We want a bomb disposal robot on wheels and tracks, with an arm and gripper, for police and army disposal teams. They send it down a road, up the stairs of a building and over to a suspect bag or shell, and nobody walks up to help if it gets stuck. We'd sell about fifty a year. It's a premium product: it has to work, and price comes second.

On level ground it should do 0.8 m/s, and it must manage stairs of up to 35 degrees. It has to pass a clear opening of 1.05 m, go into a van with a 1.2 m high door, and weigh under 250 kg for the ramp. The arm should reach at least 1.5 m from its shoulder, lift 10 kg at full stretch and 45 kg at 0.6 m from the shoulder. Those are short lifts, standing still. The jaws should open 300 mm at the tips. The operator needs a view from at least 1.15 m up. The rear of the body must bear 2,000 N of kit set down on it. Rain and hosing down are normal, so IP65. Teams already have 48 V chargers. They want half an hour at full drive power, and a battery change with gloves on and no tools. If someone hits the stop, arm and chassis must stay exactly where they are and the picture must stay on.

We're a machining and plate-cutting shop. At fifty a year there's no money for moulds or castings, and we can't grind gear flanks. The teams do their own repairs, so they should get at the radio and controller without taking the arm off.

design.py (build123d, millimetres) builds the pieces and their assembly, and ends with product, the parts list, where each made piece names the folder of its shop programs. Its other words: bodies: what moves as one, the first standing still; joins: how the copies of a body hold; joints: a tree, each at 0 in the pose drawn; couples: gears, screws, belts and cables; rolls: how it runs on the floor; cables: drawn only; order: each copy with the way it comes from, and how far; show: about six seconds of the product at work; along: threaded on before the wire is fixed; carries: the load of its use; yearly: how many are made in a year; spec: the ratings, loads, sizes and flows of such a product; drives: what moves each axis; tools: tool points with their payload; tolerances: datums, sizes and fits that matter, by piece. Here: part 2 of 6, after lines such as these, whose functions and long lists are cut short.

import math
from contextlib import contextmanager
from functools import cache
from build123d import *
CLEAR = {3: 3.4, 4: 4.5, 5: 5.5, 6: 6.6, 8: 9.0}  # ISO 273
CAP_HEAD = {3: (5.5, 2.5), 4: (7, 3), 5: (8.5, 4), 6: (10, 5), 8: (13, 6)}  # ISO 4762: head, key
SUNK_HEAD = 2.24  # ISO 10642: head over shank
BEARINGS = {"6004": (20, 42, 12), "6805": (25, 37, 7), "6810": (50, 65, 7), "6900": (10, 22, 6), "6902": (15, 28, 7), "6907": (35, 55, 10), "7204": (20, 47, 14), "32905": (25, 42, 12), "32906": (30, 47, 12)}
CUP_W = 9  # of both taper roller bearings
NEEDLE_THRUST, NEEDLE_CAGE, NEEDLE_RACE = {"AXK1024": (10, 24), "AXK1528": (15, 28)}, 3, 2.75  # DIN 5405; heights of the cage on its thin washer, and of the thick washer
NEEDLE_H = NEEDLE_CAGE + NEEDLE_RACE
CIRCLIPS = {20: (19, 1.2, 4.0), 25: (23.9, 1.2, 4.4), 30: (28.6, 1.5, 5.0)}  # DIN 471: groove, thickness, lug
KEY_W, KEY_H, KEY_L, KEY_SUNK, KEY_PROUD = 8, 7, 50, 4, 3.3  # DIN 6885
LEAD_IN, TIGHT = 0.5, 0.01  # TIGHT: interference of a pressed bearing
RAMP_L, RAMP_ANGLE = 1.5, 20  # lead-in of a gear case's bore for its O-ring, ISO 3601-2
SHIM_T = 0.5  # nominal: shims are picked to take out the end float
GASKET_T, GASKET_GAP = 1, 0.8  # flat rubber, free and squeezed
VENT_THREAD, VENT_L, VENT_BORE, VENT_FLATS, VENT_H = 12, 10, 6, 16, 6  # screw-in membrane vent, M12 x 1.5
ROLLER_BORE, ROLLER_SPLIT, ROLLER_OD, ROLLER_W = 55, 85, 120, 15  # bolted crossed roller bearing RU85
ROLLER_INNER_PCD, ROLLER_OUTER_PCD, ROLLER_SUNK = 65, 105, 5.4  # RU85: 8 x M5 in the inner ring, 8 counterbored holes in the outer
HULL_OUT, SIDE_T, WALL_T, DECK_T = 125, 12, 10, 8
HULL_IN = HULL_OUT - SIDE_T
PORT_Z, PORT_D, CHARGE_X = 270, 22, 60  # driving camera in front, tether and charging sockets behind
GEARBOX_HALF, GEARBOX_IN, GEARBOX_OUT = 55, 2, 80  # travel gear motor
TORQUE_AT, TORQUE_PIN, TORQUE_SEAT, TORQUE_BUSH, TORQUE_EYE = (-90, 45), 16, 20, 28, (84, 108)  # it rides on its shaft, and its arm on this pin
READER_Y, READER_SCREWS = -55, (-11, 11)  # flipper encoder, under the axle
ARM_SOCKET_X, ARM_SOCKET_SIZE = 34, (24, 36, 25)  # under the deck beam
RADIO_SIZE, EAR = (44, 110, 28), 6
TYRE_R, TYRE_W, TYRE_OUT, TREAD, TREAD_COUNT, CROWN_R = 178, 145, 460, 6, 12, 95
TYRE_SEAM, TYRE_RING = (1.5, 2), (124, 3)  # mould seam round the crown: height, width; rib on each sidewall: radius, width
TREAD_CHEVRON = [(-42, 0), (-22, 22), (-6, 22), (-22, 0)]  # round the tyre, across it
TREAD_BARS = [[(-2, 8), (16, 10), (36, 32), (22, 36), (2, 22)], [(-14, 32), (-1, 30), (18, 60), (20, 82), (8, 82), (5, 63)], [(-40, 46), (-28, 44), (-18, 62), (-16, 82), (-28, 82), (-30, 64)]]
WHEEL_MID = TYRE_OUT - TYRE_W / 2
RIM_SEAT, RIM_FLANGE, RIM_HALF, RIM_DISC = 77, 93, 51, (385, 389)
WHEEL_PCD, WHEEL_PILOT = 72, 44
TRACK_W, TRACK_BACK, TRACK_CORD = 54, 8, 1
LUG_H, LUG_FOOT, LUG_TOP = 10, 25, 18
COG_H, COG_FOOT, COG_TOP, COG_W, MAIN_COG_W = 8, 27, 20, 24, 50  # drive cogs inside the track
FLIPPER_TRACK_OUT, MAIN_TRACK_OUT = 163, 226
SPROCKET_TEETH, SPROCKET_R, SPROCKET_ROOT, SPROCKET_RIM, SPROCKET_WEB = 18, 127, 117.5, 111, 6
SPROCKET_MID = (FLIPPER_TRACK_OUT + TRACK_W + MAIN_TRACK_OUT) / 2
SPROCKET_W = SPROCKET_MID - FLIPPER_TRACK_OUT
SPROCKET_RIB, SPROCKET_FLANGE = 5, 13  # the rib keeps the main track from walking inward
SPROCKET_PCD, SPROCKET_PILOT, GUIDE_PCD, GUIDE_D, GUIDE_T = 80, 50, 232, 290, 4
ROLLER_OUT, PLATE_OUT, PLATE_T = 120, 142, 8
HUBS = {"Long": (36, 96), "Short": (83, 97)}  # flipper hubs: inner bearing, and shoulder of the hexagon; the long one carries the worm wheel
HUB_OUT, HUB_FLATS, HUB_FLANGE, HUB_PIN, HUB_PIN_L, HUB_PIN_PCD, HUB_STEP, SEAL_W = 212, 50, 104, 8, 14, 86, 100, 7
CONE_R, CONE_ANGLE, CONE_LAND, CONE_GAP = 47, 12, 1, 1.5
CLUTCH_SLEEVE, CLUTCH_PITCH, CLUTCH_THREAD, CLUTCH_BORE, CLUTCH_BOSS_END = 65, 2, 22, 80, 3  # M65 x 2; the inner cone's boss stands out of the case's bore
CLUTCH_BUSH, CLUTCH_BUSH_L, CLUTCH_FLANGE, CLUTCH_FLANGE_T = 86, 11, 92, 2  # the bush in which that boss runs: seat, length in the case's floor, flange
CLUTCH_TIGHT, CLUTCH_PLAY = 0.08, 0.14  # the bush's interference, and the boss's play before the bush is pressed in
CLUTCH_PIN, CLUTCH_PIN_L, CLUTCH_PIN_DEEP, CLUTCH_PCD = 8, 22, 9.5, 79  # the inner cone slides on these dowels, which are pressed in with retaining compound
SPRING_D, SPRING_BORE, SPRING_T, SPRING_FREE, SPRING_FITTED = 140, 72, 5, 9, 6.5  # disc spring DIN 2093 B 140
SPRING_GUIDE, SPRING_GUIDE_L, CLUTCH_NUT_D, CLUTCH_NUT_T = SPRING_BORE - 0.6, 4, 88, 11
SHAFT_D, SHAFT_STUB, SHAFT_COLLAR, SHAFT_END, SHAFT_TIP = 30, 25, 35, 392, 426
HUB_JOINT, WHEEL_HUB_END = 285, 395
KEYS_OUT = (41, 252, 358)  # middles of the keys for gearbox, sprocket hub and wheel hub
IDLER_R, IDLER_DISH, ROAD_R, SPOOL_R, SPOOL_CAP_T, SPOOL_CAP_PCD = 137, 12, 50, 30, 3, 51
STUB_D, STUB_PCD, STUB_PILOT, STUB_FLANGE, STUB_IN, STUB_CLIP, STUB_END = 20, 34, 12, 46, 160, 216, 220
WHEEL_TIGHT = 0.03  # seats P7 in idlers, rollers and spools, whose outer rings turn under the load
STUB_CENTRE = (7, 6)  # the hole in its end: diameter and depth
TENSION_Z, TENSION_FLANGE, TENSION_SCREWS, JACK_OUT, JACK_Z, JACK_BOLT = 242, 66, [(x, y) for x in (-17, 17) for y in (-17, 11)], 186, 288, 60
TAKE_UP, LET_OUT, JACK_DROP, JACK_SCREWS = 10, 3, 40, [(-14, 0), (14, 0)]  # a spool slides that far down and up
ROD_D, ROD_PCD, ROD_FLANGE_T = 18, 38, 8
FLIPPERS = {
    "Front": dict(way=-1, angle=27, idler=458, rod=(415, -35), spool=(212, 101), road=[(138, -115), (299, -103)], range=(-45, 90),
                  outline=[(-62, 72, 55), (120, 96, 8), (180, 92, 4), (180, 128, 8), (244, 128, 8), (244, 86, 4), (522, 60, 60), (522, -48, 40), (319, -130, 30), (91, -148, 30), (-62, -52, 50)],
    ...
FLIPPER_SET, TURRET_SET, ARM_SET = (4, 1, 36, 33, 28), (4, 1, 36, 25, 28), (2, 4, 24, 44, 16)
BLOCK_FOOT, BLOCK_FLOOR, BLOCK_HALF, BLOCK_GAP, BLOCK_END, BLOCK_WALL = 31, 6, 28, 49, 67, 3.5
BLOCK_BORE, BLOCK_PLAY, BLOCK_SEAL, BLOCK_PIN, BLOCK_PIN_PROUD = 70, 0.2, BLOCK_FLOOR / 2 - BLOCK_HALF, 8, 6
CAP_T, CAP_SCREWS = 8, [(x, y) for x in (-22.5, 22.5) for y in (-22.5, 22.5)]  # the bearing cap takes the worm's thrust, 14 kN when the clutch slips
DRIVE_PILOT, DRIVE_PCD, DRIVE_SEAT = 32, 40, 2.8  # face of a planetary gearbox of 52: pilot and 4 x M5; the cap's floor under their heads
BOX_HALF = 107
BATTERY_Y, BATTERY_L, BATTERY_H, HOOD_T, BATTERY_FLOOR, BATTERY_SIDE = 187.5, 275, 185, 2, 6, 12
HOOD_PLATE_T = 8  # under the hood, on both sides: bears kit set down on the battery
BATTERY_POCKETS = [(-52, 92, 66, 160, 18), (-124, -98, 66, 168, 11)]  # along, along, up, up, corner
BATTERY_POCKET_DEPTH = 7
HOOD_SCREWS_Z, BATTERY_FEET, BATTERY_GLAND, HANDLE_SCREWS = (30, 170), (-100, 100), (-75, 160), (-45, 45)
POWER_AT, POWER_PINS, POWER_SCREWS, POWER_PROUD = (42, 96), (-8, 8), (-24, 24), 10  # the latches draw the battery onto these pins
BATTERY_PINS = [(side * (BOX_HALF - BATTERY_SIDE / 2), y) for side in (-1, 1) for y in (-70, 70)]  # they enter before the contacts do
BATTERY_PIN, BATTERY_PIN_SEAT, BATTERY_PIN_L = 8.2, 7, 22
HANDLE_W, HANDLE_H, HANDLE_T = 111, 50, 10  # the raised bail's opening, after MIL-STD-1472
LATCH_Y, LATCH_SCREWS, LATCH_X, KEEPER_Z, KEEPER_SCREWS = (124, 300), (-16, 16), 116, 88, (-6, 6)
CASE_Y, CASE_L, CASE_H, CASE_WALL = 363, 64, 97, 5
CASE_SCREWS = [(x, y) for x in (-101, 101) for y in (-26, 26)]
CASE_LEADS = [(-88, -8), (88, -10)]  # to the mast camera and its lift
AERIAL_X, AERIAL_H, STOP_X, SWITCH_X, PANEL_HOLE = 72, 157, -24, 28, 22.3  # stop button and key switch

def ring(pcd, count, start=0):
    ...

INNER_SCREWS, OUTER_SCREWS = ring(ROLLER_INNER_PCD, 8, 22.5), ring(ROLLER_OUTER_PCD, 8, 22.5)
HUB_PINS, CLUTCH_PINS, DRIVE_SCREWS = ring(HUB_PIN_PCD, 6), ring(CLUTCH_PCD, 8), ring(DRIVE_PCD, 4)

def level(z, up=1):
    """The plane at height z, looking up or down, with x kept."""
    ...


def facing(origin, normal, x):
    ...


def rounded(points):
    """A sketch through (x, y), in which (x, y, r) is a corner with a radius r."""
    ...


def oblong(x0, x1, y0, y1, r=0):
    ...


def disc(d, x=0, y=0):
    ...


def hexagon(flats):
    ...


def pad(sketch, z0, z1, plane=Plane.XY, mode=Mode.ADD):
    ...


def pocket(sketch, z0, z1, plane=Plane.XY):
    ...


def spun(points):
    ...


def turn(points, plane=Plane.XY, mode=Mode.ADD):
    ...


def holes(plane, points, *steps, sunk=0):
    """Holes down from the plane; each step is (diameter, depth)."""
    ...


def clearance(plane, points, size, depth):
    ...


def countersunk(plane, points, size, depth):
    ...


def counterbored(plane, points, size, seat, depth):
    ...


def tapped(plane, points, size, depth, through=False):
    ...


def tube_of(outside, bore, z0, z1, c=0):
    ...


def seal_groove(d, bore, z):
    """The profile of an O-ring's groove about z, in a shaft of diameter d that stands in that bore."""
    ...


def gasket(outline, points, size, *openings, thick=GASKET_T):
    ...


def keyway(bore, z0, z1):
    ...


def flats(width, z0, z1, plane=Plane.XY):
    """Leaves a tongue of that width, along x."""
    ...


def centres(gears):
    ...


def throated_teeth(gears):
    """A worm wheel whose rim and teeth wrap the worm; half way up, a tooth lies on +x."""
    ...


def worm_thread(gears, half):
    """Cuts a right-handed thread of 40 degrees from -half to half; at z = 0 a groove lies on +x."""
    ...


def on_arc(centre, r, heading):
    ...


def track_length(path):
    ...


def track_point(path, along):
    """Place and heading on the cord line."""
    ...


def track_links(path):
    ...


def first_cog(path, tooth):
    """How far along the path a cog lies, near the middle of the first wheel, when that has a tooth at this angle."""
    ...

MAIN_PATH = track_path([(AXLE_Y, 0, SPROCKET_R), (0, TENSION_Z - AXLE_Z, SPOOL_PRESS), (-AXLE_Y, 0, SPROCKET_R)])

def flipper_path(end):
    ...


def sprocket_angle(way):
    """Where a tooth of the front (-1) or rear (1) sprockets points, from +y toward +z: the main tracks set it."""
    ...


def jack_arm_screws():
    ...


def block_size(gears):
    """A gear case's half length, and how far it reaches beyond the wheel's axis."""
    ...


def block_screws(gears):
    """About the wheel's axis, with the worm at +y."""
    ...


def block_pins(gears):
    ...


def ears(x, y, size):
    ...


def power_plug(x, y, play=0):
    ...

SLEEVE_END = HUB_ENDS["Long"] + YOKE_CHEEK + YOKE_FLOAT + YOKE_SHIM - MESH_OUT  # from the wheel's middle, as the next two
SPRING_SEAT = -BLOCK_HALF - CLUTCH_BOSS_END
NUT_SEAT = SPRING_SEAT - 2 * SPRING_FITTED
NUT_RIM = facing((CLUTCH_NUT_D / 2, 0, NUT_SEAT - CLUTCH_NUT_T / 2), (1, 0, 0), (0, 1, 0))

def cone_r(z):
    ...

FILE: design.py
def make_outer_cone():
    """z from the wheel's middle. Its sleeve carries the inner cone and the nut, so the springs' force stays in the clutch.."""
    face, r, run_out = FLIPPER_SET[4] / 2, CLUTCH_SLEEVE / 2, SLEEVE_END + CLUTCH_THREAD
    with BuildPart() as cone:
        turn([(0, SLEEVE_END), (r, SLEEVE_END, 1.3), (r, run_out - 4), (r - 1.3, run_out - 4), (r - 1.3, run_out), (r, run_out), (r, CONE_GAP), (cone_r(CONE_GAP), CONE_GAP), (cone_r(face), face), (0, face)])
        pocket(hexagon(HUB_FLATS), SLEEVE_END, face)
        holes(level(face), CLUTCH_PINS, (CLUTCH_PIN, face - CONE_GAP))
    return cone.part


def make_inner_cone():
    """Its boss runs in the gear case's bush, shuts the case and seats the first spring.."""
    c, face, bore, boss, end = LEAD_IN, FLIPPER_SET[4] / 2, CLUTCH_SLEEVE / 2 + 0.03, CLUTCH_BORE - CLUTCH_PLAY, SPRING_SEAT - SPRING_GUIDE_L
    with BuildPart() as cone:
        turn([(bore, end, c), (SPRING_GUIDE / 2, end, c), (SPRING_GUIDE / 2, SPRING_SEAT), (boss / 2, SPRING_SEAT, 1), *seal_groove(boss, CLUTCH_BORE, BLOCK_SEAL), (boss / 2, -face),
              (cone_r(face), -face), (cone_r(CONE_GAP), -CONE_GAP), (bore, -CONE_GAP, c)])
        holes(level(-CONE_GAP), CLUTCH_PINS, (CLUTCH_PIN + 0.1, CLUTCH_PIN_DEEP), sunk=CLUTCH_PIN + 1)
    return cone.part


def make_clutch_bush():
    """Carries the worm wheel on the side away from the crossed roller bearing, in the case's grease. Its flange lies inside the case.."""
    c, bore, seat, floor = LEAD_IN, CLUTCH_BORE / 2, (CLUTCH_BUSH + CLUTCH_TIGHT) / 2, CLUTCH_BUSH_L - BLOCK_HALF
    mouth, flare = floor + CLUTCH_FLANGE_T, RAMP_L * math.tan(math.radians(RAMP_ANGLE))
    with BuildPart() as bush:
        turn([(bore, -BLOCK_HALF, c), (seat, -BLOCK_HALF, c), (seat, floor), (CLUTCH_FLANGE / 2, floor), (CLUTCH_FLANGE / 2, mouth, c), (bore + flare, mouth), (bore, mouth - RAMP_L)])
    return bush.part


def make_clutch_spring():
    """As fitted: the rim on z = 0, the bore raised."""
    with BuildPart() as spring:
        turn([(SPRING_D / 2, 0), (SPRING_D / 2, SPRING_T), (SPRING_BORE / 2, SPRING_FITTED), (SPRING_BORE / 2, SPRING_FITTED - SPRING_T)])
    return spring.part


def make_clutch_nut():
    """M65 x 2, with holes for a hook spanner DIN 1810 B and a brass-tipped set screw that locks it.."""
    c, bore, r, back, nose = LEAD_IN, CLUTCH_SLEEVE / 2, CLUTCH_NUT_D / 2, NUT_SEAT - CLUTCH_NUT_T, NUT_SEAT + SPRING_GUIDE_L
    with BuildPart() as ring_nut:
        turn([(bore, back), (r, back, c), (r, NUT_SEAT, c), (SPRING_GUIDE / 2, NUT_SEAT), (SPRING_GUIDE / 2, nose, c), (bore, nose)])
        tapped(NUT_RIM, [(0, 0)], 6, r - bore + 1, through=True)
        for angle in range(30, 360, 60):
            holes(Plane(Rot(0, 0, angle) * NUT_RIM.location), [(0, 0)], (6.5, 6))
    return ring_nut.part


def make_torque_pin():
    c, collar = LEAD_IN, HULL_IN - 3
    with BuildPart() as pin:  # z is "out"
        turn([(0, TORQUE_EYE[0]), (TORQUE_PIN / 2, TORQUE_EYE[0], 1.5), (TORQUE_PIN / 2, collar), (13, collar, c), (13, HULL_IN), (TORQUE_SEAT / 2 + 0.025, HULL_IN), (TORQUE_SEAT / 2 + 0.025, HULL_OUT, c), (0, HULL_OUT)])
    return pin.part


def make_flipper_wheel():
    face = FLIPPER_SET[4] / 2
    with BuildPart() as wheel:
        throated_teeth(FLIPPER_SET)
        add(spun([(0, -face), (cone_r(face), -face), (CONE_R, -CONE_LAND), (CONE_R, CONE_LAND), (cone_r(face), face), (0, face)]), mode=Mode.SUBTRACT, clean=False)
    return wheel.part


def worm(gears, half, profile, tongue):
    """profile: the shank, with None where the threaded part stands."""
    tip, k = gears[2] / 2 + gears[0], profile.index(None)
    with BuildPart() as shaft:
        turn(profile[:k] + [(profile[k - 1][0], -half), (tip, -half), (tip, half), (profile[k + 1][0], half)] + profile[k + 1:])
        flats(*tongue)
        worm_thread(gears, half)
    return shaft.part


DRIVE_THREAD, ARM_THREAD = 24, 16  # half lengths of the worms' threads
DRIVE_TONGUE, ARM_TONGUE, GRIP_TONGUE = (8, -75, -64), (6, -86, -76), (6, 12, 22)  # width, from, to


def make_drive_worm():
    c, end = LEAD_IN, BLOCK_GAP + BEARINGS["7204"][2]
    return worm(FLIPPER_SET, DRIVE_THREAD, [(0, DRIVE_TONGUE[1]), (8, DRIVE_TONGUE[1], c), (8, -end), (10, -end, c), (10, -BLOCK_GAP), (12.75, -BLOCK_GAP), None,
                                            (12.75, BLOCK_GAP), (10, BLOCK_GAP), (10, end, c), (0, end)], DRIVE_TONGUE)


def gear_case(gears, bore, floor, mouth):
    """About the wheel's axis: the worm along x at +y, the motor at -x. The wall that it stands on shuts it at +z, and it is packed with gear grease.
    mouth: the face from which the bush or the O-ring enters the bore.."""
    (_, seat, wide), (half, low), a = BEARINGS["7204"], block_size(gears), centres(gears)
    motor_face, foot = facing((-BLOCK_END, a, 0), (-1, 0, 0), (0, 1, 0)), level(BLOCK_FOOT)
    flank = [(half, -low, 15), *([(half, a - 52), (BLOCK_END, a - 36, 10.5)] if half > BLOCK_END else []), (BLOCK_END, a + BLOCK_HALF)]
    with BuildPart() as case:
        pad(rounded(flank + [(-p[0], *p[1:]) for p in flank[::-1]]), -BLOCK_HALF, BLOCK_FOOT)
        holes(foot, [(0, 0)], (2 * (low - BLOCK_WALL), BLOCK_FOOT + BLOCK_HALF - floor), (bore, BLOCK_FOOT + BLOCK_HALF))
        turn([(0, 0), (bore / 2 + RAMP_L * math.tan(math.radians(RAMP_ANGLE)), 0), (bore / 2, -RAMP_L), (0, -RAMP_L)], mouth, Mode.SUBTRACT)
        holes(motor_face, [(0, 0)], (seat, BLOCK_END + BLOCK_GAP + wide), (38, BLOCK_END + BLOCK_GAP + wide + 1), sunk=seat + 2 * LEAD_IN)
        tapped(motor_face, CAP_SCREWS, 6, 11.5)
        tapped(foot, block_screws(gears), 6, 11.5)
        holes(foot, block_pins(gears), (BLOCK_PIN, 14 - BLOCK_PIN_PROUD))
    return case.part


def make_flipper_gear_case():
    return gear_case(FLIPPER_SET, CLUTCH_BUSH, CLUTCH_BUSH_L, level(CLUTCH_BUSH_L - BLOCK_HALF))


def make_turret_gear_case():
    return gear_case(TURRET_SET, BLOCK_BORE, BLOCK_FLOOR, level(-BLOCK_HALF, -1))


def make_bearing_cap():
    """In the worm's coordinates. Its spigot backs the near bearing's outer ring."""
    (_, seat, wide), face, back = BEARINGS["7204"], -BLOCK_END, -BLOCK_END - CAP_T
    end = -BLOCK_GAP - wide - SHIM_T
    with BuildPart() as cap:
        pad(oblong(-BLOCK_HALF, BLOCK_HALF, -BLOCK_HALF, BLOCK_HALF, 4), back, face)
        turn([(0, face), (seat / 2 - 0.02, face), (seat / 2 - 0.02, end, LEAD_IN), (0, end)])
        holes(level(end), [(0, 0)], (38, end - face), (DRIVE_PILOT, end - back))
        counterbored(level(end), DRIVE_SCREWS, 5, end - back - DRIVE_SEAT, end - back)
        clearance(level(face), CAP_SCREWS, 6, CAP_T)
    return cap.part


def clip_groove(d, z):
    """The profile of a circlip's groove, from z outward."""
    groove, clip, _ = CIRCLIPS[round(d)]
    return [(d / 2, z), (groove / 2, z), (groove / 2, z + clip + 0.1), (d / 2, z + clip + 0.1)]


def inner_clip(kind):
    """Where the circlip behind a hub's inner bearing and its shim starts."""
    return HUBS[kind][0] - SHIM_T - CIRCLIPS[SHAFT_STUB][1]


def axle_shaft(kind, inner_end, keys):
    """z is "out".."""
    c, r, slip, step = LEAD_IN, SHAFT_D / 2, SHAFT_D - 0.03, HUBS[kind][0] + BEARINGS["32905"][2] + 3
    collar = (HUB_OUT - SEAL_W, SPROCKET_MID - SPROCKET_WEB)
    with BuildPart() as shaft:
        turn([*inner_end, *clip_groove(SHAFT_STUB, inner_clip(kind) - 0.1), (SHAFT_STUB / 2, step), (r, step, 1), (r, collar[0]), (SHAFT_COLLAR / 2, collar[0]), (SHAFT_COLLAR / 2, collar[1], c),
              (slip / 2, collar[1]), *clip_groove(slip, HUB_JOINT + 0.1), (slip / 2, SHAFT_END - 4, c), (8, SHAFT_END - 4), (8, SHAFT_END + 1), (10, SHAFT_END + 1), (10, SHAFT_TIP, 1.6), (0, SHAFT_TIP)])  # M20
        for out, d in keys:
            pocket(oblong(out - KEY_L / 2, out + KEY_L / 2, -KEY_W / 2, KEY_W / 2, KEY_W / 2), d / 2 - KEY_SUNK, d, facing((0, 0, 0), (1, 0, 0), (0, 0, 1)))
    return shaft.part


SHAFT_KEYS, GEARBOX_CLIP = list(zip(KEYS_OUT, (SHAFT_STUB, SHAFT_D, SHAFT_D))), GEARBOX_IN - CIRCLIPS[SHAFT_STUB][1]


def make_axle_shaft():
    slip = SHAFT_STUB - 0.03
    return axle_shaft("Short", [(0, -3), (slip / 2, -3, 1), *clip_groove(slip, GEARBOX_CLIP - 0.1), (slip / 2, GEARBOX_OUT - 1), (SHAFT_STUB / 2, GEARBOX_OUT)], SHAFT_KEYS)


def make_idle_shaft():
    end = HUBS["Long"][0] - 6
    return axle_shaft("Long", [(0, end), (SHAFT_STUB / 2, end, 1)], SHAFT_KEYS[1:])


def sprocket_outline():
    corners = []
    for k in range(SPROCKET_TEETH):
        place = Rot(0, 0, 360 * k / SPROCKET_TEETH)
        root = math.sqrt(SPROCKET_ROOT ** 2 - 6.5 ** 2)
        for x, y, *r in ((root, -6.5, 6.5), (SPROCKET_R - 0.1, -3), (SPROCKET_R - 0.1, 3), (root, 6.5, 6.5)):
            p = (place * Pos(x, y)).position
            corners.append((p.X, p.Y, *r))
    return rounded(corners)


def make_sprocket():
    """Two of them stand back to back, the webs together at z = 0."""
    with BuildPart() as sprocket:
        pad(sprocket_outline(), 0, SPROCKET_W)
        pad(disc(2 * SPROCKET_R), 0, SPROCKET_RIB)
        turn([(0, 0), (SPROCKET_PILOT / 2, 0), (SPROCKET_PILOT / 2, SPROCKET_WEB), (SPROCKET_RIM, SPROCKET_WEB, 2), (SPROCKET_RIM, SPROCKET_W), (0, SPROCKET_W)], mode=Mode.SUBTRACT)
        clearance(level(SPROCKET_WEB), ring(SPROCKET_PCD, 6), 6, SPROCKET_WEB)
        holes(level(SPROCKET_WEB), ring(156, 6), (50, SPROCKET_WEB))  # lets mud out
        tapped(level(SPROCKET_W), ring(GUIDE_PCD, 3), 4, 10)
    return sprocket.part


def make_guide_ring():
    with BuildPart() as guide:
        turn(tube_of(GUIDE_D, 2 * SPROCKET_RIM - 6, 0, GUIDE_T))
        clearance(level(GUIDE_T), ring(GUIDE_PCD, 3), 4, GUIDE_T)
    return guide.part


def make_sprocket_hub():
    c, z0, z1 = LEAD_IN, SPROCKET_MID - SPROCKET_WEB, SPROCKET_MID + SPROCKET_WEB
    with BuildPart() as hub:  # z is "out"
        turn([(SHAFT_D / 2, z0, c), (SPROCKET_PILOT / 2 - 0.08, z0, c), (SPROCKET_PILOT / 2 - 0.08, z1), (49, z1, c), (49, z1 + SPROCKET_FLANGE, c), (25, z1 + SPROCKET_FLANGE), (25, HUB_JOINT, c), (SHAFT_D / 2, HUB_JOINT, c)])
        keyway(SHAFT_D, z0, HUB_JOINT)
        tapped(level(z1 + SPROCKET_FLANGE), ring(SPROCKET_PCD, 6), 6, SPROCKET_FLANGE, through=True)
    return hub.part


def make_wheel_hub():
    """Comes off with its wheel when the middle nut is undone. z is "out"."""
    c, face = LEAD_IN, RIM_DISC[0]
    with BuildPart() as hub:
        turn([(19, HUB_JOINT + 3), (21.5, HUB_JOINT + 3), (21.5, HUB_JOINT), (25, HUB_JOINT, c), (25, face - 14), (47, face - 14, c), (47, face, c), (WHEEL_PILOT / 2, face), (WHEEL_PILOT / 2, WHEEL_HUB_END, c),
              (SHAFT_D / 2, WHEEL_HUB_END, c), (SHAFT_D / 2, 325, c), (19, 325)])
        keyway(SHAFT_D, 325, WHEEL_HUB_END)
        tapped(level(face), ring(WHEEL_PCD, 4, 45), 8, 14, through=True)
    return hub.part


# ================================================================ flippers
def stub_screws():
    return ring(STUB_PCD, 4, 45)


def jack_screws(f):
    return [(f["spool"][0] + x, f["spool"][1] - JACK_DROP) for x, _ in JACK_SCREWS]


def flipper_plate(end):
    f, face = FLIPPERS[end], level(PLATE_T / 2)
    stubs = [(f["idler"], 0), *f["road"]]
    with BuildPart() as plate:
        pad(rounded(f["outline"]), -PLATE_T / 2, PLATE_T / 2)
        for x, y, d in [(0, 0, ROLLER_BORE + 0.3), *f["windows"]]:
            holes(face, [(x, y)], (d, PLATE_T))
        holes(face, stubs, (STUB_PILOT + 0.2, PLATE_T))
        clearance(face, INNER_SCREWS, 5, PLATE_T)
        holes(face, HUB_PINS, (HUB_PIN, PLATE_T))  # dowels that carry the torque, reamed through the hub's holes
        tapped(face, ring(HUB_PIN_PCD, 2, 90), 5, PLATE_T, through=True)  # screws in these push the plate off its hub
        clearance(face, [(x + dx, y + dy) for x, y in stubs for dx, dy in stub_screws()], 6, PLATE_T)
        for (dx, dy), w in [((0, 0), STUB_PILOT + 0.3)] + [(p, CLEAR[6]) for p in stub_screws()]:  # the spool slides down to tension the track
            x, y = f["spool"][0] + dx, f["spool"][1] + dy
            pocket(oblong(x - w / 2, x + w / 2, y - w / 2 - TAKE_UP, y + w / 2 + LET_OUT, w / 2), -PLATE_T / 2, PLATE_T / 2)
        clearance(face, jack_screws(f), 4, PLATE_T)
        tapped(face, [(f["rod"][0] + x, f["rod"][1] + y) for x, y in ring(ROD_PCD, 4)], 6, PLATE_T, through=True)
    return plate.part


def make_front_flipper_plate():
    return flipper_plate("Front")


def make_rear_flipper_plate():
    return flipper_plate("Rear")


def stub_end(shift):
    """The profile of a roller's axle from its shoulder out."""
    groove, clip, _ = CIRCLIPS[STUB_D]
    r, z = (STUB_D - TIGHT) / 2, STUB_CLIP + shift
    return [(13, STUB_IN + shift), (r, STUB_IN + shift), (r, z), (groove / 2, z), (groove / 2, z + clip + 0.1), (r, z + clip + 0.1), (r, STUB_END + shift, 1), (0, STUB_END + shift)]


def make_stub_axle():
    z0, z1 = PLATE_OUT + PLATE_T, PLATE_OUT + 2 * PLATE_T
    with BuildPart() as axle:  # z is "out"
        turn([(0, z0 - 5), (STUB_PILOT / 2, z0 - 5, LEAD_IN), (STUB_PILOT / 2, z0), (STUB_FLANGE / 2, z0, LEAD_IN), (STUB_FLANGE / 2, z1, LEAD_IN), (13, z1), *stub_end(0)])
        holes(level(STUB_END), [(0, 0)], STUB_CENTRE)
        tapped(level(z1), stub_screws(), 6, PLATE_T, through=True)
        tapped(facing((STUB_FLANGE / 2, 0, z0 + PLATE_T / 2), (1, 0, 0), (0, 1, 0)), [(0, 0)], 4, 18)  # for the draw screw
    return axle.part


def make_tension_axle():
    with BuildPart() as axle:  # z is "out"
        turn([(0, HULL_OUT), (TENSION_FLANGE / 2, HULL_OUT, LEAD_IN), (TENSION_FLANGE / 2, HULL_OUT + 8, LEAD_IN), (13, HULL_OUT + 8), *stub_end(MAIN_TRACK_OUT - FLIPPER_TRACK_OUT)])
        for x, y in TENSION_SCREWS:
            w = CLEAR[6] / 2
            pocket(oblong(x - w, x + w, y - w - LET_OUT, y + w + TAKE_UP, w), HULL_OUT, HULL_OUT + 8)
    return axle.part


def make_jack_block():
    with BuildPart() as block:
        pad(oblong(-20, 20, -6, 6), 0, PLATE_T)
        tapped(level(PLATE_T), JACK_SCREWS, 4, PLATE_T, through=True)
        clearance(facing((0, 6, PLATE_T / 2), (0, 1, 0), (1, 0, 0)), [(0, 0)], 4, 12)
    return block.part


def make_jack_arm():
    reach = JACK_OUT - HULL_OUT
    with BuildPart() as arm:
        pad(rounded([(-19, 0), (19, 0), (19, 14, 10), (9, reach + 11, 8), (-9, reach + 11, 8), (-19, 14, 10)]), -6, 6)
        tapped(level(6), [(0, reach)], 8, 12, through=True)
        tapped(facing((0, 0, 0), (0, -1, 0), (1, 0, 0)), [(x, 0) for x, _ in jack_arm_screws()], 5, 15)
    return arm.part


def seats(z0, z1):
    """A roller's bore, from z1 back to z0: two 6004 seats with a shoulder between them."""
    seat, wide = BEARINGS["6004"][1] - WHEEL_TIGHT, BEARINGS["6004"][2]
    return [(seat / 2, z1, LEAD_IN), (seat / 2, STUB_CLIP - wide), (18, STUB_CLIP - wide), (18, STUB_IN + wide), (seat / 2, STUB_IN + wide), (seat / 2, z0, LEAD_IN)]


def cog_groove(r):
    mid, half = FLIPPER_TRACK_OUT + TRACK_W / 2, COG_W / 2 + 1.5
    return [(r, mid - half), (r - COG_H - 2, mid - half), (r - COG_H - 2, mid + half), (r, mid + half)]


IDLER_IN, IDLER_OUT = STUB_IN, FLIPPER_TRACK_OUT + TRACK_W + 2
IDLER_RIM, IDLER_BOSS, IDLER_WEB, IDLER_BLEND = 121, 25, 6, 6


def make_idler():
    floor = IDLER_OUT - IDLER_DISH
    with BuildPart() as idler:  # z is "out"
        turn([(IDLER_BOSS, STUB_IN), (IDLER_BOSS, floor - IDLER_WEB), (IDLER_RIM, floor - IDLER_WEB), (IDLER_RIM, IDLER_IN), (IDLER_R, IDLER_IN, 1), *cog_groove(IDLER_R), (IDLER_R, IDLER_OUT, 1),
              (IDLER_RIM, IDLER_OUT), (IDLER_RIM - IDLER_DISH, floor), (IDLER_BOSS, floor), (IDLER_BOSS, STUB_CLIP), *seats(STUB_IN, STUB_CLIP)])
        fillet(idler.edges().filter_by_position(Axis.Z, floor - IDLER_WEB, floor - IDLER_WEB).filter_by(GeomType.CIRCLE).sort_by(SortBy.RADIUS)[-1], IDLER_BLEND)
    return idler.part


def make_road_roller():
    with BuildPart() as roller:  # z is "out"
        turn([(ROAD_R, STUB_IN, 1.5), *cog_groove(ROAD_R), (ROAD_R, STUB_END, 1.5), (29, STUB_END), (27, STUB_CLIP), *seats(STUB_IN, STUB_CLIP)])
    return roller.part


SPOOL_IN, SPOOL_OUT = FLIPPER_TRACK_OUT - 4, FLIPPER_TRACK_OUT + TRACK_W + 4


def make_spool():
    z0, z1 = FLIPPER_TRACK_OUT - 0.5, FLIPPER_TRACK_OUT + TRACK_W + 0.5
    reliefs = [p for a, b in ((z0 + 8, z0 + 21), (z1 - 21, z1 - 8)) for p in ((SPOOL_R, a), (SPOOL_R - 1.5, a), (SPOOL_R - 1.5, b), (SPOOL_R, b))]  # they leave a bead in the middle
    with BuildPart() as spool:  # z is "out"
        turn([(ROAD_R, SPOOL_IN, LEAD_IN), (ROAD_R, z0), (SPOOL_R, z0), *reliefs, (SPOOL_R, z1), (ROAD_R, z1), (ROAD_R, SPOOL_OUT), *seats(SPOOL_IN, SPOOL_OUT)])
        tapped(level(SPOOL_OUT), ring(SPOOL_CAP_PCD, 2, 90), 3, 7)
    return spool.part


def make_spool_cap():
    with BuildPart() as cap:
        pad(disc(2 * ROAD_R), 0, SPOOL_CAP_T)
        countersunk(level(SPOOL_CAP_T), ring(SPOOL_CAP_PCD, 2, 90), 3, SPOOL_CAP_T)
    return cap.part


def make_cross_rod():
    with BuildPart() as rod:
        pad(disc(ROD_D), -PLATE_OUT + 2, PLATE_OUT - 2)
    return rod.part


def make_rod_flange():
    with BuildPart() as flange:
        turn([(ROD_D / 2 + 0.05, 0), (26, 0, LEAD_IN), (26, ROD_FLANGE_T, LEAD_IN), (13, ROD_FLANGE_T), (13, 30, 1.5), (ROD_D / 2 + 0.05, 30, LEAD_IN)])
        clearance(level(ROD_FLANGE_T), ring(ROD_PCD, 4), 6, ROD_FLANGE_T)
    return flange.part


def track(path, first, cog_w):
    """A corded rubber track as it lies: cleats outside, drive cogs inside."""
    def edge(offset):
        edges = []
        for k, (centre, r, start, sweep, _) in enumerate(path):
            after = path[(k + 1) % len(path)]
            edges.append(Edge.make_three_point_arc(*(on_arc(centre, r + offset, start + sweep * t) for t in (0, 0.5, 1))))
            edges.append(Edge.make_line(on_arc(centre, r + offset, start + sweep), on_arc(after[0], after[1] + offset, after[2])))
        return Wire(edges)

    back, links = TRACK_BACK - TRACK_CORD, track_links(path)
    spots = [Location(p, math.degrees(a)) for p, a in (track_point(path, first + k * track_length(path) / links) for k in range(links))]
    cleat = rounded([(-LUG_FOOT / 2, 3 - back), (-LUG_TOP / 2, 0.02 - back - LUG_H), (LUG_TOP / 2, 0.02 - back - LUG_H), (LUG_FOOT / 2, 3 - back)])
    cog = rounded([(COG_FOOT / 2, TRACK_CORD - 3), (COG_TOP / 2, TRACK_CORD + COG_H), (-COG_TOP / 2, TRACK_CORD + COG_H), (-COG_FOOT / 2, TRACK_CORD - 3)])
    with BuildPart() as belt:
        pad(Face(edge(back), [edge(0.02 - TRACK_CORD)]), -TRACK_W / 2, TRACK_W / 2)
        for sketch, wide in ((cleat, TRACK_W), (cog, cog_w)):
            add([spot * Pos(0, 0, -wide / 2) * Solid.extrude(sketch, (0, 0, wide)) for spot in spots])
    return belt.part


def make_main_track():
    return track(MAIN_PATH, first_cog(MAIN_PATH, 0), MAIN_COG_W)


def make_flipper_track(end):
    f, path = FLIPPERS[end], flipper_path(end)
    return track(path, first_cog(path, f["way"] * sprocket_angle(f["way"]) - f["angle"]), COG_W)

def make_tyre():
    """145/70-6 with a chevron tread; z along the axle."""
    def section(r, shoulder, bead, foot):
        sag = CROWN_R - math.sqrt(CROWN_R ** 2 - shoulder ** 2)
        walls = [Edge.make_tangent_arc((r - sag, s * shoulder), (-shoulder, s * (CROWN_R - sag)), (RIM_FLANGE, s * bead)) for s in (-1, 1)]
        seat = [(RIM_FLANGE, bead), *foot, *[(x, -z) for x, z in foot[::-1]], (RIM_FLANGE, -bead)]
        crown = Edge.make_three_point_arc((r - sag, -shoulder), (r, 0), (r - sag, shoulder))
        return Plane.XZ * Face(Wire([crown, *walls, *(Edge.make_line(a, b) for a, b in zip(seat, seat[1:]))]))

    foot = [(RIM_FLANGE, RIM_HALF), (RIM_SEAT, RIM_HALF)]
    envelope = Rot(0, 0, 180) * Solid.revolve(section(TYRE_R, 56, RIM_HALF + 4, foot), 360, Axis.Z)
    blocks = [TREAD_CHEVRON + [(x, -z) for x, z in TREAD_CHEVRON[-2:0:-1]]] + [[(x, s * z) for x, z in bar] for bar in TREAD_BARS for s in (-1, 1)]
    lugs = [envelope & Solid.extrude(facing((134, 0, 0), (1, 0, 0), (0, 1, 0)) * rounded(block), (60, 0, 0)) for block in blocks]
    with BuildPart() as tyre:
        revolve(section(TYRE_R - TREAD, 56, RIM_HALF + 4, foot), Axis.Z)
        revolve(Plane.XZ * oblong(TYRE_R - TREAD - 2, TYRE_R - TREAD + TYRE_SEAM[0], -TYRE_SEAM[1] / 2, TYRE_SEAM[1] / 2), Axis.Z)
        revolve(Plane.XZ * oblong(TYRE_RING[0], TYRE_RING[0] + TYRE_RING[1], -TYRE_W / 2, TYRE_W / 2), Axis.Z)
        add([lug.rotate(Axis.Z, 360 * k / TREAD_COUNT, transform=True) for k in range(TREAD_COUNT) for lug in lugs], clean=False)
        revolve(section(TYRE_R - TREAD - 8, 50, RIM_HALF - 6, [(RIM_SEAT - 1, RIM_HALF - 6)]), Axis.Z, mode=Mode.SUBTRACT, clean=False)
    return tyre.part


def make_rim():
    """6 inch steel rim; z from the wheel's middle, outward."""
    z0, z1, r, h = RIM_DISC[0] - WHEEL_MID, RIM_DISC[1] - WHEEL_MID, RIM_SEAT, RIM_HALF
    lip = [(RIM_FLANGE, h), (RIM_FLANGE, h + 4, 1.5), (r + 3, h + 3), (r - 2.5, h - 2), (r - 2.5, 30), (r - 8, 24)]
    with BuildPart() as rim:
        turn([(WHEEL_PILOT / 2 + 0.1, z0), (r - 8, z0), *[(p[0], -p[1], *p[2:]) for p in lip[::-1]], (r, -h), (r, -29), (r - 5.5, -23), (r - 5.5, 23), (r, 29), (r, h), *lip, (r - 8, z1 + 4), (r - 12, z1), (WHEEL_PILOT / 2 + 0.1, z1)])
        clearance(level(z1), ring(WHEEL_PCD, 4, 45), 8, z1 - z0)
    return rim.part


# ================================================================ bought parts of the chassis
def make_roller_outer():
    with BuildPart() as outer:
        turn(tube_of(ROLLER_OD, ROLLER_SPLIT + 0.1, 0, ROLLER_W, LEAD_IN))
        holes(level(ROLLER_W), OUTER_SCREWS, (9.5, ROLLER_SUNK), (CLEAR[5], ROLLER_W))
    return outer.part


def make_roller_inner():
    with BuildPart() as inner:
        turn(tube_of(ROLLER_SPLIT, ROLLER_BORE, 0, ROLLER_W, LEAD_IN))
        tapped(level(ROLLER_W), INNER_SCREWS, 5, ROLLER_W, through=True)
    return inner.part


def bearing(name, outer):
    bore, outside, wide = BEARINGS[name]
    split = bore + 0.32 * (outside - bore)
    with BuildPart() as race:
        turn(tube_of(outside, split + 0.5, 0, wide) if outer else tube_of(split, bore, 0, wide))
    return race.part


def taper_bearing(name, outer):
    """The cone's back face lies on z = 0."""
    bore, outside, wide = BEARINGS[name]
    race = lambda z: outside / 2 - 2 - z / 4
    with BuildPart() as part:
        turn([(race(wide - CUP_W) + 0.05, wide - CUP_W), (outside / 2, wide - CUP_W), (outside / 2, wide), (race(wide) + 0.05, wide)] if outer else [(bore / 2, 0), (race(0), 0), (race(wide), wide), (bore / 2, wide)])
    return part.part


def needle_thrust(name, outer):
    """The cage with the thin washer, which lies in the housing on z = 0, or the thick washer, which turns with the shaft."""
    bore, outside = NEEDLE_THRUST[name]
    with BuildPart() as part:
        turn(tube_of(outside, bore + 0.2, 0, NEEDLE_CAGE) if outer else tube_of(outside - 0.2, bore, NEEDLE_CAGE, NEEDLE_H))
    return part.part


def circlip(shaft):
    groove, thick, lug = CIRCLIPS[shaft]
    with BuildPart() as clip:
        pad(disc(groove + 1.1 * lug, 0, 0.12 * lug), 0, thick)
        pad(oblong(-lug - 2, lug + 2, -groove / 2 - lug + 0.6, -groove / 4), 0, thick)
        holes(level(thick), [(0, 0)], (groove, thick))
        pocket(oblong(-2, 2, -groove, 0), 0, thick)
        holes(level(thick), [(x, -groove / 2 - lug / 2 + 0.9) for x in (-lug / 2 - 2, lug / 2 + 2)], (2, thick))
    return clip.part


def make_key():
    with BuildPart() as key:
        pad(oblong(-KEY_L / 2, KEY_L / 2, -KEY_W / 2, KEY_W / 2, KEY_W / 2), 0, KEY_H)
    return key.part


def shaft_seal(bore, outside):
    r, rim = bore / 2, outside / 2
    with BuildPart() as seal:  # DIN 3760
        turn([(rim, 0), (rim, SEAL_W), (r, SEAL_W), (r, 2), (r + 1.5, 2), (r + 1.5, SEAL_W - 1.5), (rim - 1.5, SEAL_W - 1.5), (rim - 1.5, 0)])
    return seal.part


def plain_ring(outside, bore, high):
    with BuildPart() as part:
        turn(tube_of(outside, bore, 0, high))
    return part.part


ALONG_X = facing((0, 0, 0), (1, 0, 0), (0, 1, 0))


def make_travel_motor():
    """On its axle along z, the motor and the torque arm toward -x."""
    mid, r, (x, y), eye = -(GEARBOX_IN + GEARBOX_OUT) / 2, GEARBOX_HALF, TORQUE_AT, TORQUE_BUSH + 10
    with BuildPart() as unit:
        pad(rounded([(-r, -r, 6), (r, -r, r), (r, r, r), (-r, r, 6)]), -GEARBOX_OUT, -GEARBOX_IN)
        chamfer(unit.edges().group_by(Axis.Z)[0], 4)
        turn([(0, -240), (30, -240, 3), (30, -205), (39, -205, 3), (39, -100), (36, -100), (36, -r), (0, -r)], facing((0, 0, mid), (1, 0, 0), (0, 1, 0)))
        pad(rounded([(-40, -10), (-40, r - 6), (x, y + eye / 2 - 1), (x, y - eye / 2 + 1)]), -GEARBOX_OUT, 12 - GEARBOX_OUT)
        pad(disc(eye, x, y), -TORQUE_EYE[1], 12 - GEARBOX_OUT)
        pocket(disc(TORQUE_BUSH, x, y), -TORQUE_EYE[1], 2 - TORQUE_EYE[0])
        holes(level(-GEARBOX_IN), [(0, 0)], (45.1, GEARBOX_OUT))
        pocket(disc(70.1), mid - 10.05, mid + 10.05)  # room of the output gear
    return unit.part


def make_travel_output():
    with BuildPart() as sleeve:
        turn(tube_of(45, SHAFT_STUB, GEARBOX_IN, GEARBOX_OUT))
        turn(tube_of(70, 40, (GEARBOX_IN + GEARBOX_OUT) / 2 - 10, (GEARBOX_IN + GEARBOX_OUT) / 2 + 10))
        keyway(SHAFT_STUB, GEARBOX_IN, GEARBOX_OUT)
    return sleeve.part


def coupling(d, z0, z1, shank, tongue):
    """A motor's output hub, slotted for a worm's tongue."""
    with BuildPart() as hub:
        pad(disc(d), z0, z1)
        pocket(oblong(-shank / 2 - 0.2, shank / 2 + 0.2, -tongue[0] / 2 - 0.03, tongue[0] / 2 + 0.03), tongue[1] - 0.5, z1)
    return hub.part


def make_drive_motor():
    """In the worm's coordinates."""
    face, pilot_r = -BLOCK_END - CAP_T, DRIVE_PILOT / 2 - 0.02
    with BuildPart() as motor:
        turn([(0, -232), (22, -232, 2), (22, -212), (25, -212), (25, -135), (26, -135), (26, face), (pilot_r, face), (pilot_r, face + 2.5, LEAD_IN), (13.05, face + 2.5), (13.05, -95), (0, -95)])
        holes(level(face), DRIVE_SCREWS, (5, 11))
    return motor.part


def make_flipper_reader():
    with BuildPart() as reader:  # about the axle, its foot on z = 0
        pad(oblong(-17, 17, READER_Y - 19, READER_Y + 10, 2), -12, 0)
        pad(oblong(-8, 8, READER_Y, READER_Y + 14), -14, -4)
        clearance(level(0), [(x, READER_Y - 12) for x in READER_SCREWS], 3, 12)
    return reader.part


def module(size):
    """An electronics unit: base plate with two ears, finned case, a row of plugs at one side."""
    w, l, h = size
    with BuildPart() as unit:
        pad(oblong(-w / 2, w / 2, -l / 2 - EAR - 5, l / 2 + EAR + 5, 3), 0, 3)
        pad(oblong(-w / 2 + 10, w / 2, -l / 2, l / 2, 2), 3, h)
        pad(oblong(-w / 2, -w / 2 + 10, -l / 2 + 8, l / 2 - 8), 3, h - 12)
        for k in range(int((w - 16) // 10)):
            pocket(oblong(w / 2 - 10 * k - 9, w / 2 - 10 * k - 4, -l / 2, l / 2), h - 4, h)
        clearance(level(3), ears(0, 0, size), 4, 3)
    return unit.part


def make_arm_socket():
    """Joins the arm trunk's plug to a lead for power and stop line and a lead for CAN, video and the hand camera's 24 V.."""
    w, l, h = ARM_SOCKET_SIZE
    with BuildPart() as socket:
        pad(oblong(-w / 2, w / 2, -l / 2 - EAR - 5, l / 2 + EAR + 5, 3), 0, 3)
        pad(oblong(-w / 2, w / 2, -l / 2, l / 2, 2), 3, h)
        turn(tube_of(16, 0, w / 2, w / 2 + 16, 1), facing((0, 0, 14), (1, 0, 0), (0, 1, 0)))
        clearance(level(3), ears(0, 0, ARM_SOCKET_SIZE), 4, 3)
    return socket.part


def port(d, high, bore, deep):
    """A unit that screws into an end wall: M22 x 1.5."""
    with BuildPart() as unit:
        turn([(0, -28), (9, -28), (9, -WALL_T), (PORT_D / 2, -WALL_T), (PORT_D / 2, 0), (d / 2, 0), (d / 2, high, 1), (bore / 2, high), (bore / 2, high - deep), (0, high - deep)])
    return unit.part


# ---------------------------------------------------------------- fasteners
def cap_screw(size, length):
    head, key = CAP_HEAD[size]
    with BuildPart() as screw:
        turn([(0, -length), (size / 2, -length), (size / 2, 0), (head / 2, 0), (head / 2, size, size / 10), (0, size)])
        pocket(hexagon(key), size / 2, size)
    return screw.part


def sunk_screw(size, length):
    head = SUNK_HEAD * size / 2
    with BuildPart() as screw:
        turn([(0, -length), (size / 2, -length), (size / 2, size / 2 - head), (head, 0), (0, 0)])
        pocket(hexagon(CAP_HEAD[size][1] * 0.8), -size * 0.4, 0)
    return screw.part


def button_screw(size, length):
    with BuildPart() as screw:
        turn([(0, -length), (size / 2, -length), (size / 2, 0), (0.95 * size, 0), (0.95 * size, 0.1 * size), (0.75 * size, 0.36 * size), (0.42 * size, 0.55 * size), (0, 0.55 * size)])
        pocket(hexagon(CAP_HEAD[size][1] * 0.8), size * 0.2, size)
    return screw.part


def tapping_screw(size, length):
    with BuildPart() as screw:
        turn([(0, -length), (size / 2, -length), (size / 2, 0), (2.8, 0), (2.8, 2.2, 0.8), (0, 2.2)])
    return screw.part


def hex_bolt(size, length):
    with BuildPart() as bolt:
        pad(hexagon(13), 0, 5.3)
        pad(disc(size), -length, 0)
    return bolt.part


def set_screw(size, length):
    with BuildPart() as screw:
        pad(disc(size), -length, 0)
        pocket(hexagon(size / 2), -min(3, 0.4 * length), 0)
    return screw.part


def nut(size, across, high):
    with BuildPart() as part:
        pad(hexagon(across), 0, high)
        holes(level(high), [(0, 0)], (size, high))
    return part.part


def dowel(d, length):
    with BuildPart() as pin:
        turn(tube_of(d, 0, 0, length, d / 10))
    return pin.part


def o_ring(bore, cord):
    with BuildPart() as seal:
        revolve(Plane.XZ * disc(cord, (bore + cord) / 2), Axis.Z)
    return seal.part


def make_gland():
    with BuildPart() as gland:  # M12 x 1.5
        turn([(4, -8), (6, -8), (6, 7), (8.3, 7), (8.3, 17), (6, 22), (4, 22)])
        pad(Face(hexagon(15).outer_wire(), [Wire.make_circle(4)]), 0, 3.5)
    return gland.part


def make_vent():
    """Lets air through and keeps water out."""
    bore, r, cap = VENT_BORE / 2, VENT_THREAD / 2, VENT_FLATS / 2 - LEAD_IN
    with BuildPart() as vent:
        turn([(0, 0), (bore, 0), (bore, -VENT_L), (r, -VENT_L), (r, 0), (cap, 0), (cap, VENT_H, 1), (0, VENT_H)])
        pad(hexagon(VENT_FLATS), 0, VENT_H / 2)
    return vent.part


# ================================================================ battery, radio case, mast
def hood_screws():
    """Frames on the hood's outside, with the places of the screws on each."""
    x = BOX_HALF - BATTERY_SIDE / 2
    ends = [(facing((0, way * BATTERY_L / 2, 0), (0, way, 0), (-way, 0, 0)), [(s * x, z) for s in (-1, 1) for z in HOOD_SCREWS_Z]) for way in (-1, 1)]
    return ends + [(level(BATTERY_H), [(-x, 0), (x, 0)])]


def make_battery_hood():
    half, t = BATTERY_L / 2, HOOD_T
    with BuildPart() as hood:
        pad(rounded([(-half, 0), (-half, BATTERY_H, 3 + t), (half, BATTERY_H, 3 + t), (half, 0), (half - t, 0), (half - t, BATTERY_H - t, 3), (t - half, BATTERY_H - t, 3), (t - half, 0)]), -BOX_HALF, BOX_HALF, ALONG_X)
        for plane, points in hood_screws():
            clearance(plane, points, 4, t)
        clearance(level(BATTERY_H), [(x, 0) for x in HANDLE_SCREWS], 5, t)
    return hood.part


def make_hood_plate():
    """Lies on the two battery sides; the heads of the handle's screws sink into it."""
    half, t = BATTERY_L / 2 - HOOD_T, HOOD_PLATE_T
    with BuildPart() as plate:
        pad(rounded([(-half, 0), (half, 0), (half, t, 3.5), (-half, t, 3.5)]), -BOX_HALF, BOX_HALF, ALONG_X)
        clearance(level(t), hood_screws()[-1][1], 4, t)
        holes(level(t), [(x, 0) for x in HANDLE_SCREWS], (11, 4))
    return plate.part


def battery_side(side):
    """Seen from outside; z = 0 is the outer face."""
    half, top = BATTERY_L / 2 - HOOD_T, BATTERY_H - HOOD_T - HOOD_PLATE_T
    with BuildPart() as plate:
        pad(oblong(-half, half, BATTERY_FLOOR, top), -BATTERY_SIDE, 0)
        for x0, x1, y0, y1, r in BATTERY_POCKETS:
            pocket(oblong(side * x0, side * x1, y0, y1, r), -BATTERY_POCKET_DEPTH, 0)
        tapped(level(0), [(side * (y - BATTERY_Y) + dx, KEEPER_Z) for y in LATCH_Y for dx in KEEPER_SCREWS], 3, 7)
        if side < 0:
            tapped(level(0), [(-BATTERY_GLAND[0], BATTERY_GLAND[1])], 12, BATTERY_SIDE, through=True)
        else:
            tapped(level(0), [BATTERY_GLAND], VENT_THREAD, BATTERY_SIDE, through=True)  # the vent, opposite the gland and behind the mast
        for way in (-1, 1):
            tapped(facing((way * half, 0, -BATTERY_SIDE / 2), (way, 0, 0), (0, 1, 0)), [(z, 0) for z in HOOD_SCREWS_Z], 4, 8)
        tapped(facing((0, top, -BATTERY_SIDE / 2), (0, 1, 0), (1, 0, 0)), [(0, 0)], 4, 8)
        foot = facing((0, BATTERY_FLOOR, -BATTERY_SIDE / 2), (0, -1, 0), (1, 0, 0))
        tapped(foot, [(x, 0) for x in BATTERY_FEET], 4, 12)
        holes(foot, [(y, 0) for x, y in BATTERY_PINS if x > 0], (BATTERY_PIN, BATTERY_PIN_L - BATTERY_FLOOR + 1))
    return plate.part


def make_left_battery_side():
    return battery_side(1)


def make_right_battery_side():
    return battery_side(-1)


def battery_feet():
    return [(s * (BOX_HALF - BATTERY_SIDE / 2), y) for s in (-1, 1) for y in BATTERY_FEET]


def make_battery_floor():
    with BuildPart() as floor:
        pad(oblong(-BOX_HALF, BOX_HALF, HOOD_T - BATTERY_L / 2, BATTERY_L / 2 - HOOD_T), 0, BATTERY_FLOOR)
        pocket(power_plug(POWER_AT[0], POWER_AT[1] - BATTERY_Y, 0.3), 0, BATTERY_FLOOR)
        countersunk(level(0, -1), battery_feet(), 4, BATTERY_FLOOR)
        holes(level(0, -1), BATTERY_PINS, (BATTERY_PIN, BATTERY_FLOOR), sunk=11)
    return floor.part


def make_battery_pin():
    r, seat = BATTERY_PIN / 2 - 0.15, BATTERY_PIN_SEAT / 2 + 0.02
    with BuildPart() as pin:
        turn([(0, 0.5 - DECK_T), (seat, 0.5 - DECK_T, LEAD_IN), (seat, 0), (r, 0), (r, POWER_PROUD + 4), (1.5, BATTERY_PIN_L), (0, BATTERY_PIN_L)])
    return pin.part


def power_shroud(x, y, play=0):
    return power_plug(x, y, play - 3) - power_plug(x, y, -play - 4.5)


def make_cell_pack():
    x, y = POWER_AT[0], POWER_AT[1] - BATTERY_Y
    with BuildPart() as pack:  # 13 cells in series, 10 in parallel, the management board on top, the live contacts sunk in its foot
        pad(oblong(-88, 88, -130, 130, 8), 0, 140)
        pad(oblong(-40, 60, -110, 10, 3), 140, 156)
        pad(power_plug(x, y), -BATTERY_FLOOR, 0)
        pocket(power_shroud(x, y, 0.4), -BATTERY_FLOOR, POWER_PROUD - BATTERY_FLOOR + 0.5)
        holes(level(-BATTERY_FLOOR, -1), [(x, -y - dy) for dy in POWER_PINS], (6, POWER_PROUD), sunk=8)
    return pack.part


def make_power_socket():
    with BuildPart() as socket:  # its flange lies under the deck
        pad(power_plug(0, 0), -18, DECK_T - 0.2)
        pad(oblong(-16, 16, -30, 30, 4), -3, 0)
        pad(power_shroud(0, 0), 0, DECK_T + POWER_PROUD)
        for dy in POWER_PINS:
            turn(tube_of(6, 0, 0, DECK_T + POWER_PROUD - 1, 1), Plane((0, dy, 0)))
        clearance(level(0), [(0, dy) for dy in POWER_SCREWS], 4, 3)
    return socket.part


def make_angle_plug():
    """On its panel socket, M12 x 1.5; the lead leaves toward +x."""
    with BuildPart() as plug:
        turn([(0, -14), (5, -14), (5, -8), (6, -8), (6, 0), (9, 0), (9, 9), (7.5, 9), (7.5, 26, 2), (0, 26)])
        turn([(0, 0), (6.5, 0), (6.5, 16), (5, 22), (0, 22)], facing((0, 0, 19), (1, 0, 0), (0, 1, 0)))
    return plug.part


HANDLE_AXIS = facing((0, 0, HANDLE_T / 2), (1, 0, 0), (0, 1, 0))


def make_handle():
    half = HANDLE_W / 2 - 0.2
    with BuildPart() as foot:
        pad(oblong(-half, half, -22, 22, 8), 0, HANDLE_T)
        fillet(foot.edges().group_by(Axis.Z)[-1], 2)
        holes(level(0, -1), [(x, 0) for x in HANDLE_SCREWS], (5, 7.5))
        for z0, z1 in ((-half, 6.5 - half), (half - 6.5, half)):
            pocket(disc(5.2), z0, z1, HANDLE_AXIS)
    return foot.part


def make_handle_bail():
    """Folded back."""
    half, r, reach = HANDLE_W / 2, HANDLE_T / 2, HANDLE_T / 2 + HANDLE_H
    with BuildPart() as bail:
        pad(rounded([(half, 0), (half + 8, 0), (half + 8, reach + 12, 26), (-half - 8, reach + 12, 26), (-half - 8, 0), (-half, 0), (-half, reach, 16), (half, reach, 16)]), 0, HANDLE_T)
        fillet([e for e in bail.edges() if e.center().Y > 1 and abs(e.center().Z - r) > 1], 3)
        for side in (-1, 1):
            pad(disc(HANDLE_T), *sorted((side * half, side * (half + 8))), HANDLE_AXIS)
            pad(disc(5), *sorted((side * half, side * (half - 6))), HANDLE_AXIS)
    return bail.part


def make_latch():
    """A draw latch on a foot, shut. x points away from the battery, whose side is at x = 0."""
    reach, bail = HULL_OUT - BOX_HALF - 0.5, KEEPER_Z - 8
    with BuildPart() as latch:
        pad(oblong(0.5, reach, -22, 22, 3), 0, 3)
        pad(rounded([(3, 3), (15, 3), (15, 30, 5), (3, 22, 3)]), -9, 9, Plane.XZ)
        pad(rounded([(9, 20), (reach, 14, 2), (reach, 66, 3), (11, 70, 2)]), -6, 6, Plane.XZ)
        for y in (-11, 8):
            pad(rounded([(10, 36), (14, 36), (9, bail + 3), (5, bail + 3)]), y, y + 3, Plane.XZ)
        pad(oblong(10, 14, -11, 11), 36, 40)
        pad(oblong(4, 8.4, -11, 11), bail, bail + 3)
        clearance(level(3), [(LATCH_X - BOX_HALF, y) for y in LATCH_SCREWS], 4, 3)
    return latch.part


def make_keeper():
    bail = KEEPER_Z - 8
    with BuildPart() as keeper:
        pad(oblong(0, 2, -11, 11), bail - 5, KEEPER_Z + 6)
        pad(rounded([(2, bail - 5), (11, bail - 3), (11, bail + 3), (8.5, bail + 3), (8.5, bail), (2, bail)]), -7, 7, Plane.XZ)
        clearance(facing((2, 0, KEEPER_Z), (1, 0, 0), (0, 1, 0)), [(y, 0) for y in KEEPER_SCREWS], 3, 2)
    return keeper.part


def case_outline():
    return oblong(-BOX_HALF, BOX_HALF, -CASE_L / 2, CASE_L / 2, 4)


def case_room():
    return oblong(CASE_WALL - BOX_HALF, BOX_HALF - CASE_WALL, CASE_WALL - CASE_L / 2, CASE_L / 2 - CASE_WALL, 16)


def make_radio_case():
    top = level(CASE_H)
    with BuildPart() as case:
        pad(case_outline(), GASKET_GAP, CASE_H)
        pocket(case_room(), 0, CASE_H - CASE_WALL)
        tapped(level(GASKET_GAP, -1), CASE_SCREWS, 4, 10)
        tapped(top, [(-AERIAL_X, 8), (AERIAL_X, 8)], 12, CASE_WALL, through=True)
        holes(top, [(STOP_X, 0), (SWITCH_X, 0)], (PANEL_HOLE, CASE_WALL))
        holes(top, CASE_LEADS, (8, CASE_WALL))
    return case.part


def make_radio_gasket():
    return gasket(case_outline(), CASE_SCREWS, 4, case_room())


def make_lead_bush():
    with BuildPart() as bush:
        turn([(2.5, -CASE_WALL - 1), (3.95, -CASE_WALL - 1), (3.95, 0), (6, 0), (6, 2), (4, 8), (2.5, 8)])
    return bush.part


def make_aerial():
    with BuildPart() as aerial:
        turn([(0, -10), (6, -10), (6, 0), (13, 0), (13, 30), (12, 32), (12, AERIAL_H, 2), (0, AERIAL_H)])
    return aerial.part


def panel_unit(head):
    with BuildPart() as unit:
        turn([(0, -47), (10, -47), (10, -16), (11, -16), (11, 0), (14.5, 0), (14.5, 11), *head])
    return unit.part
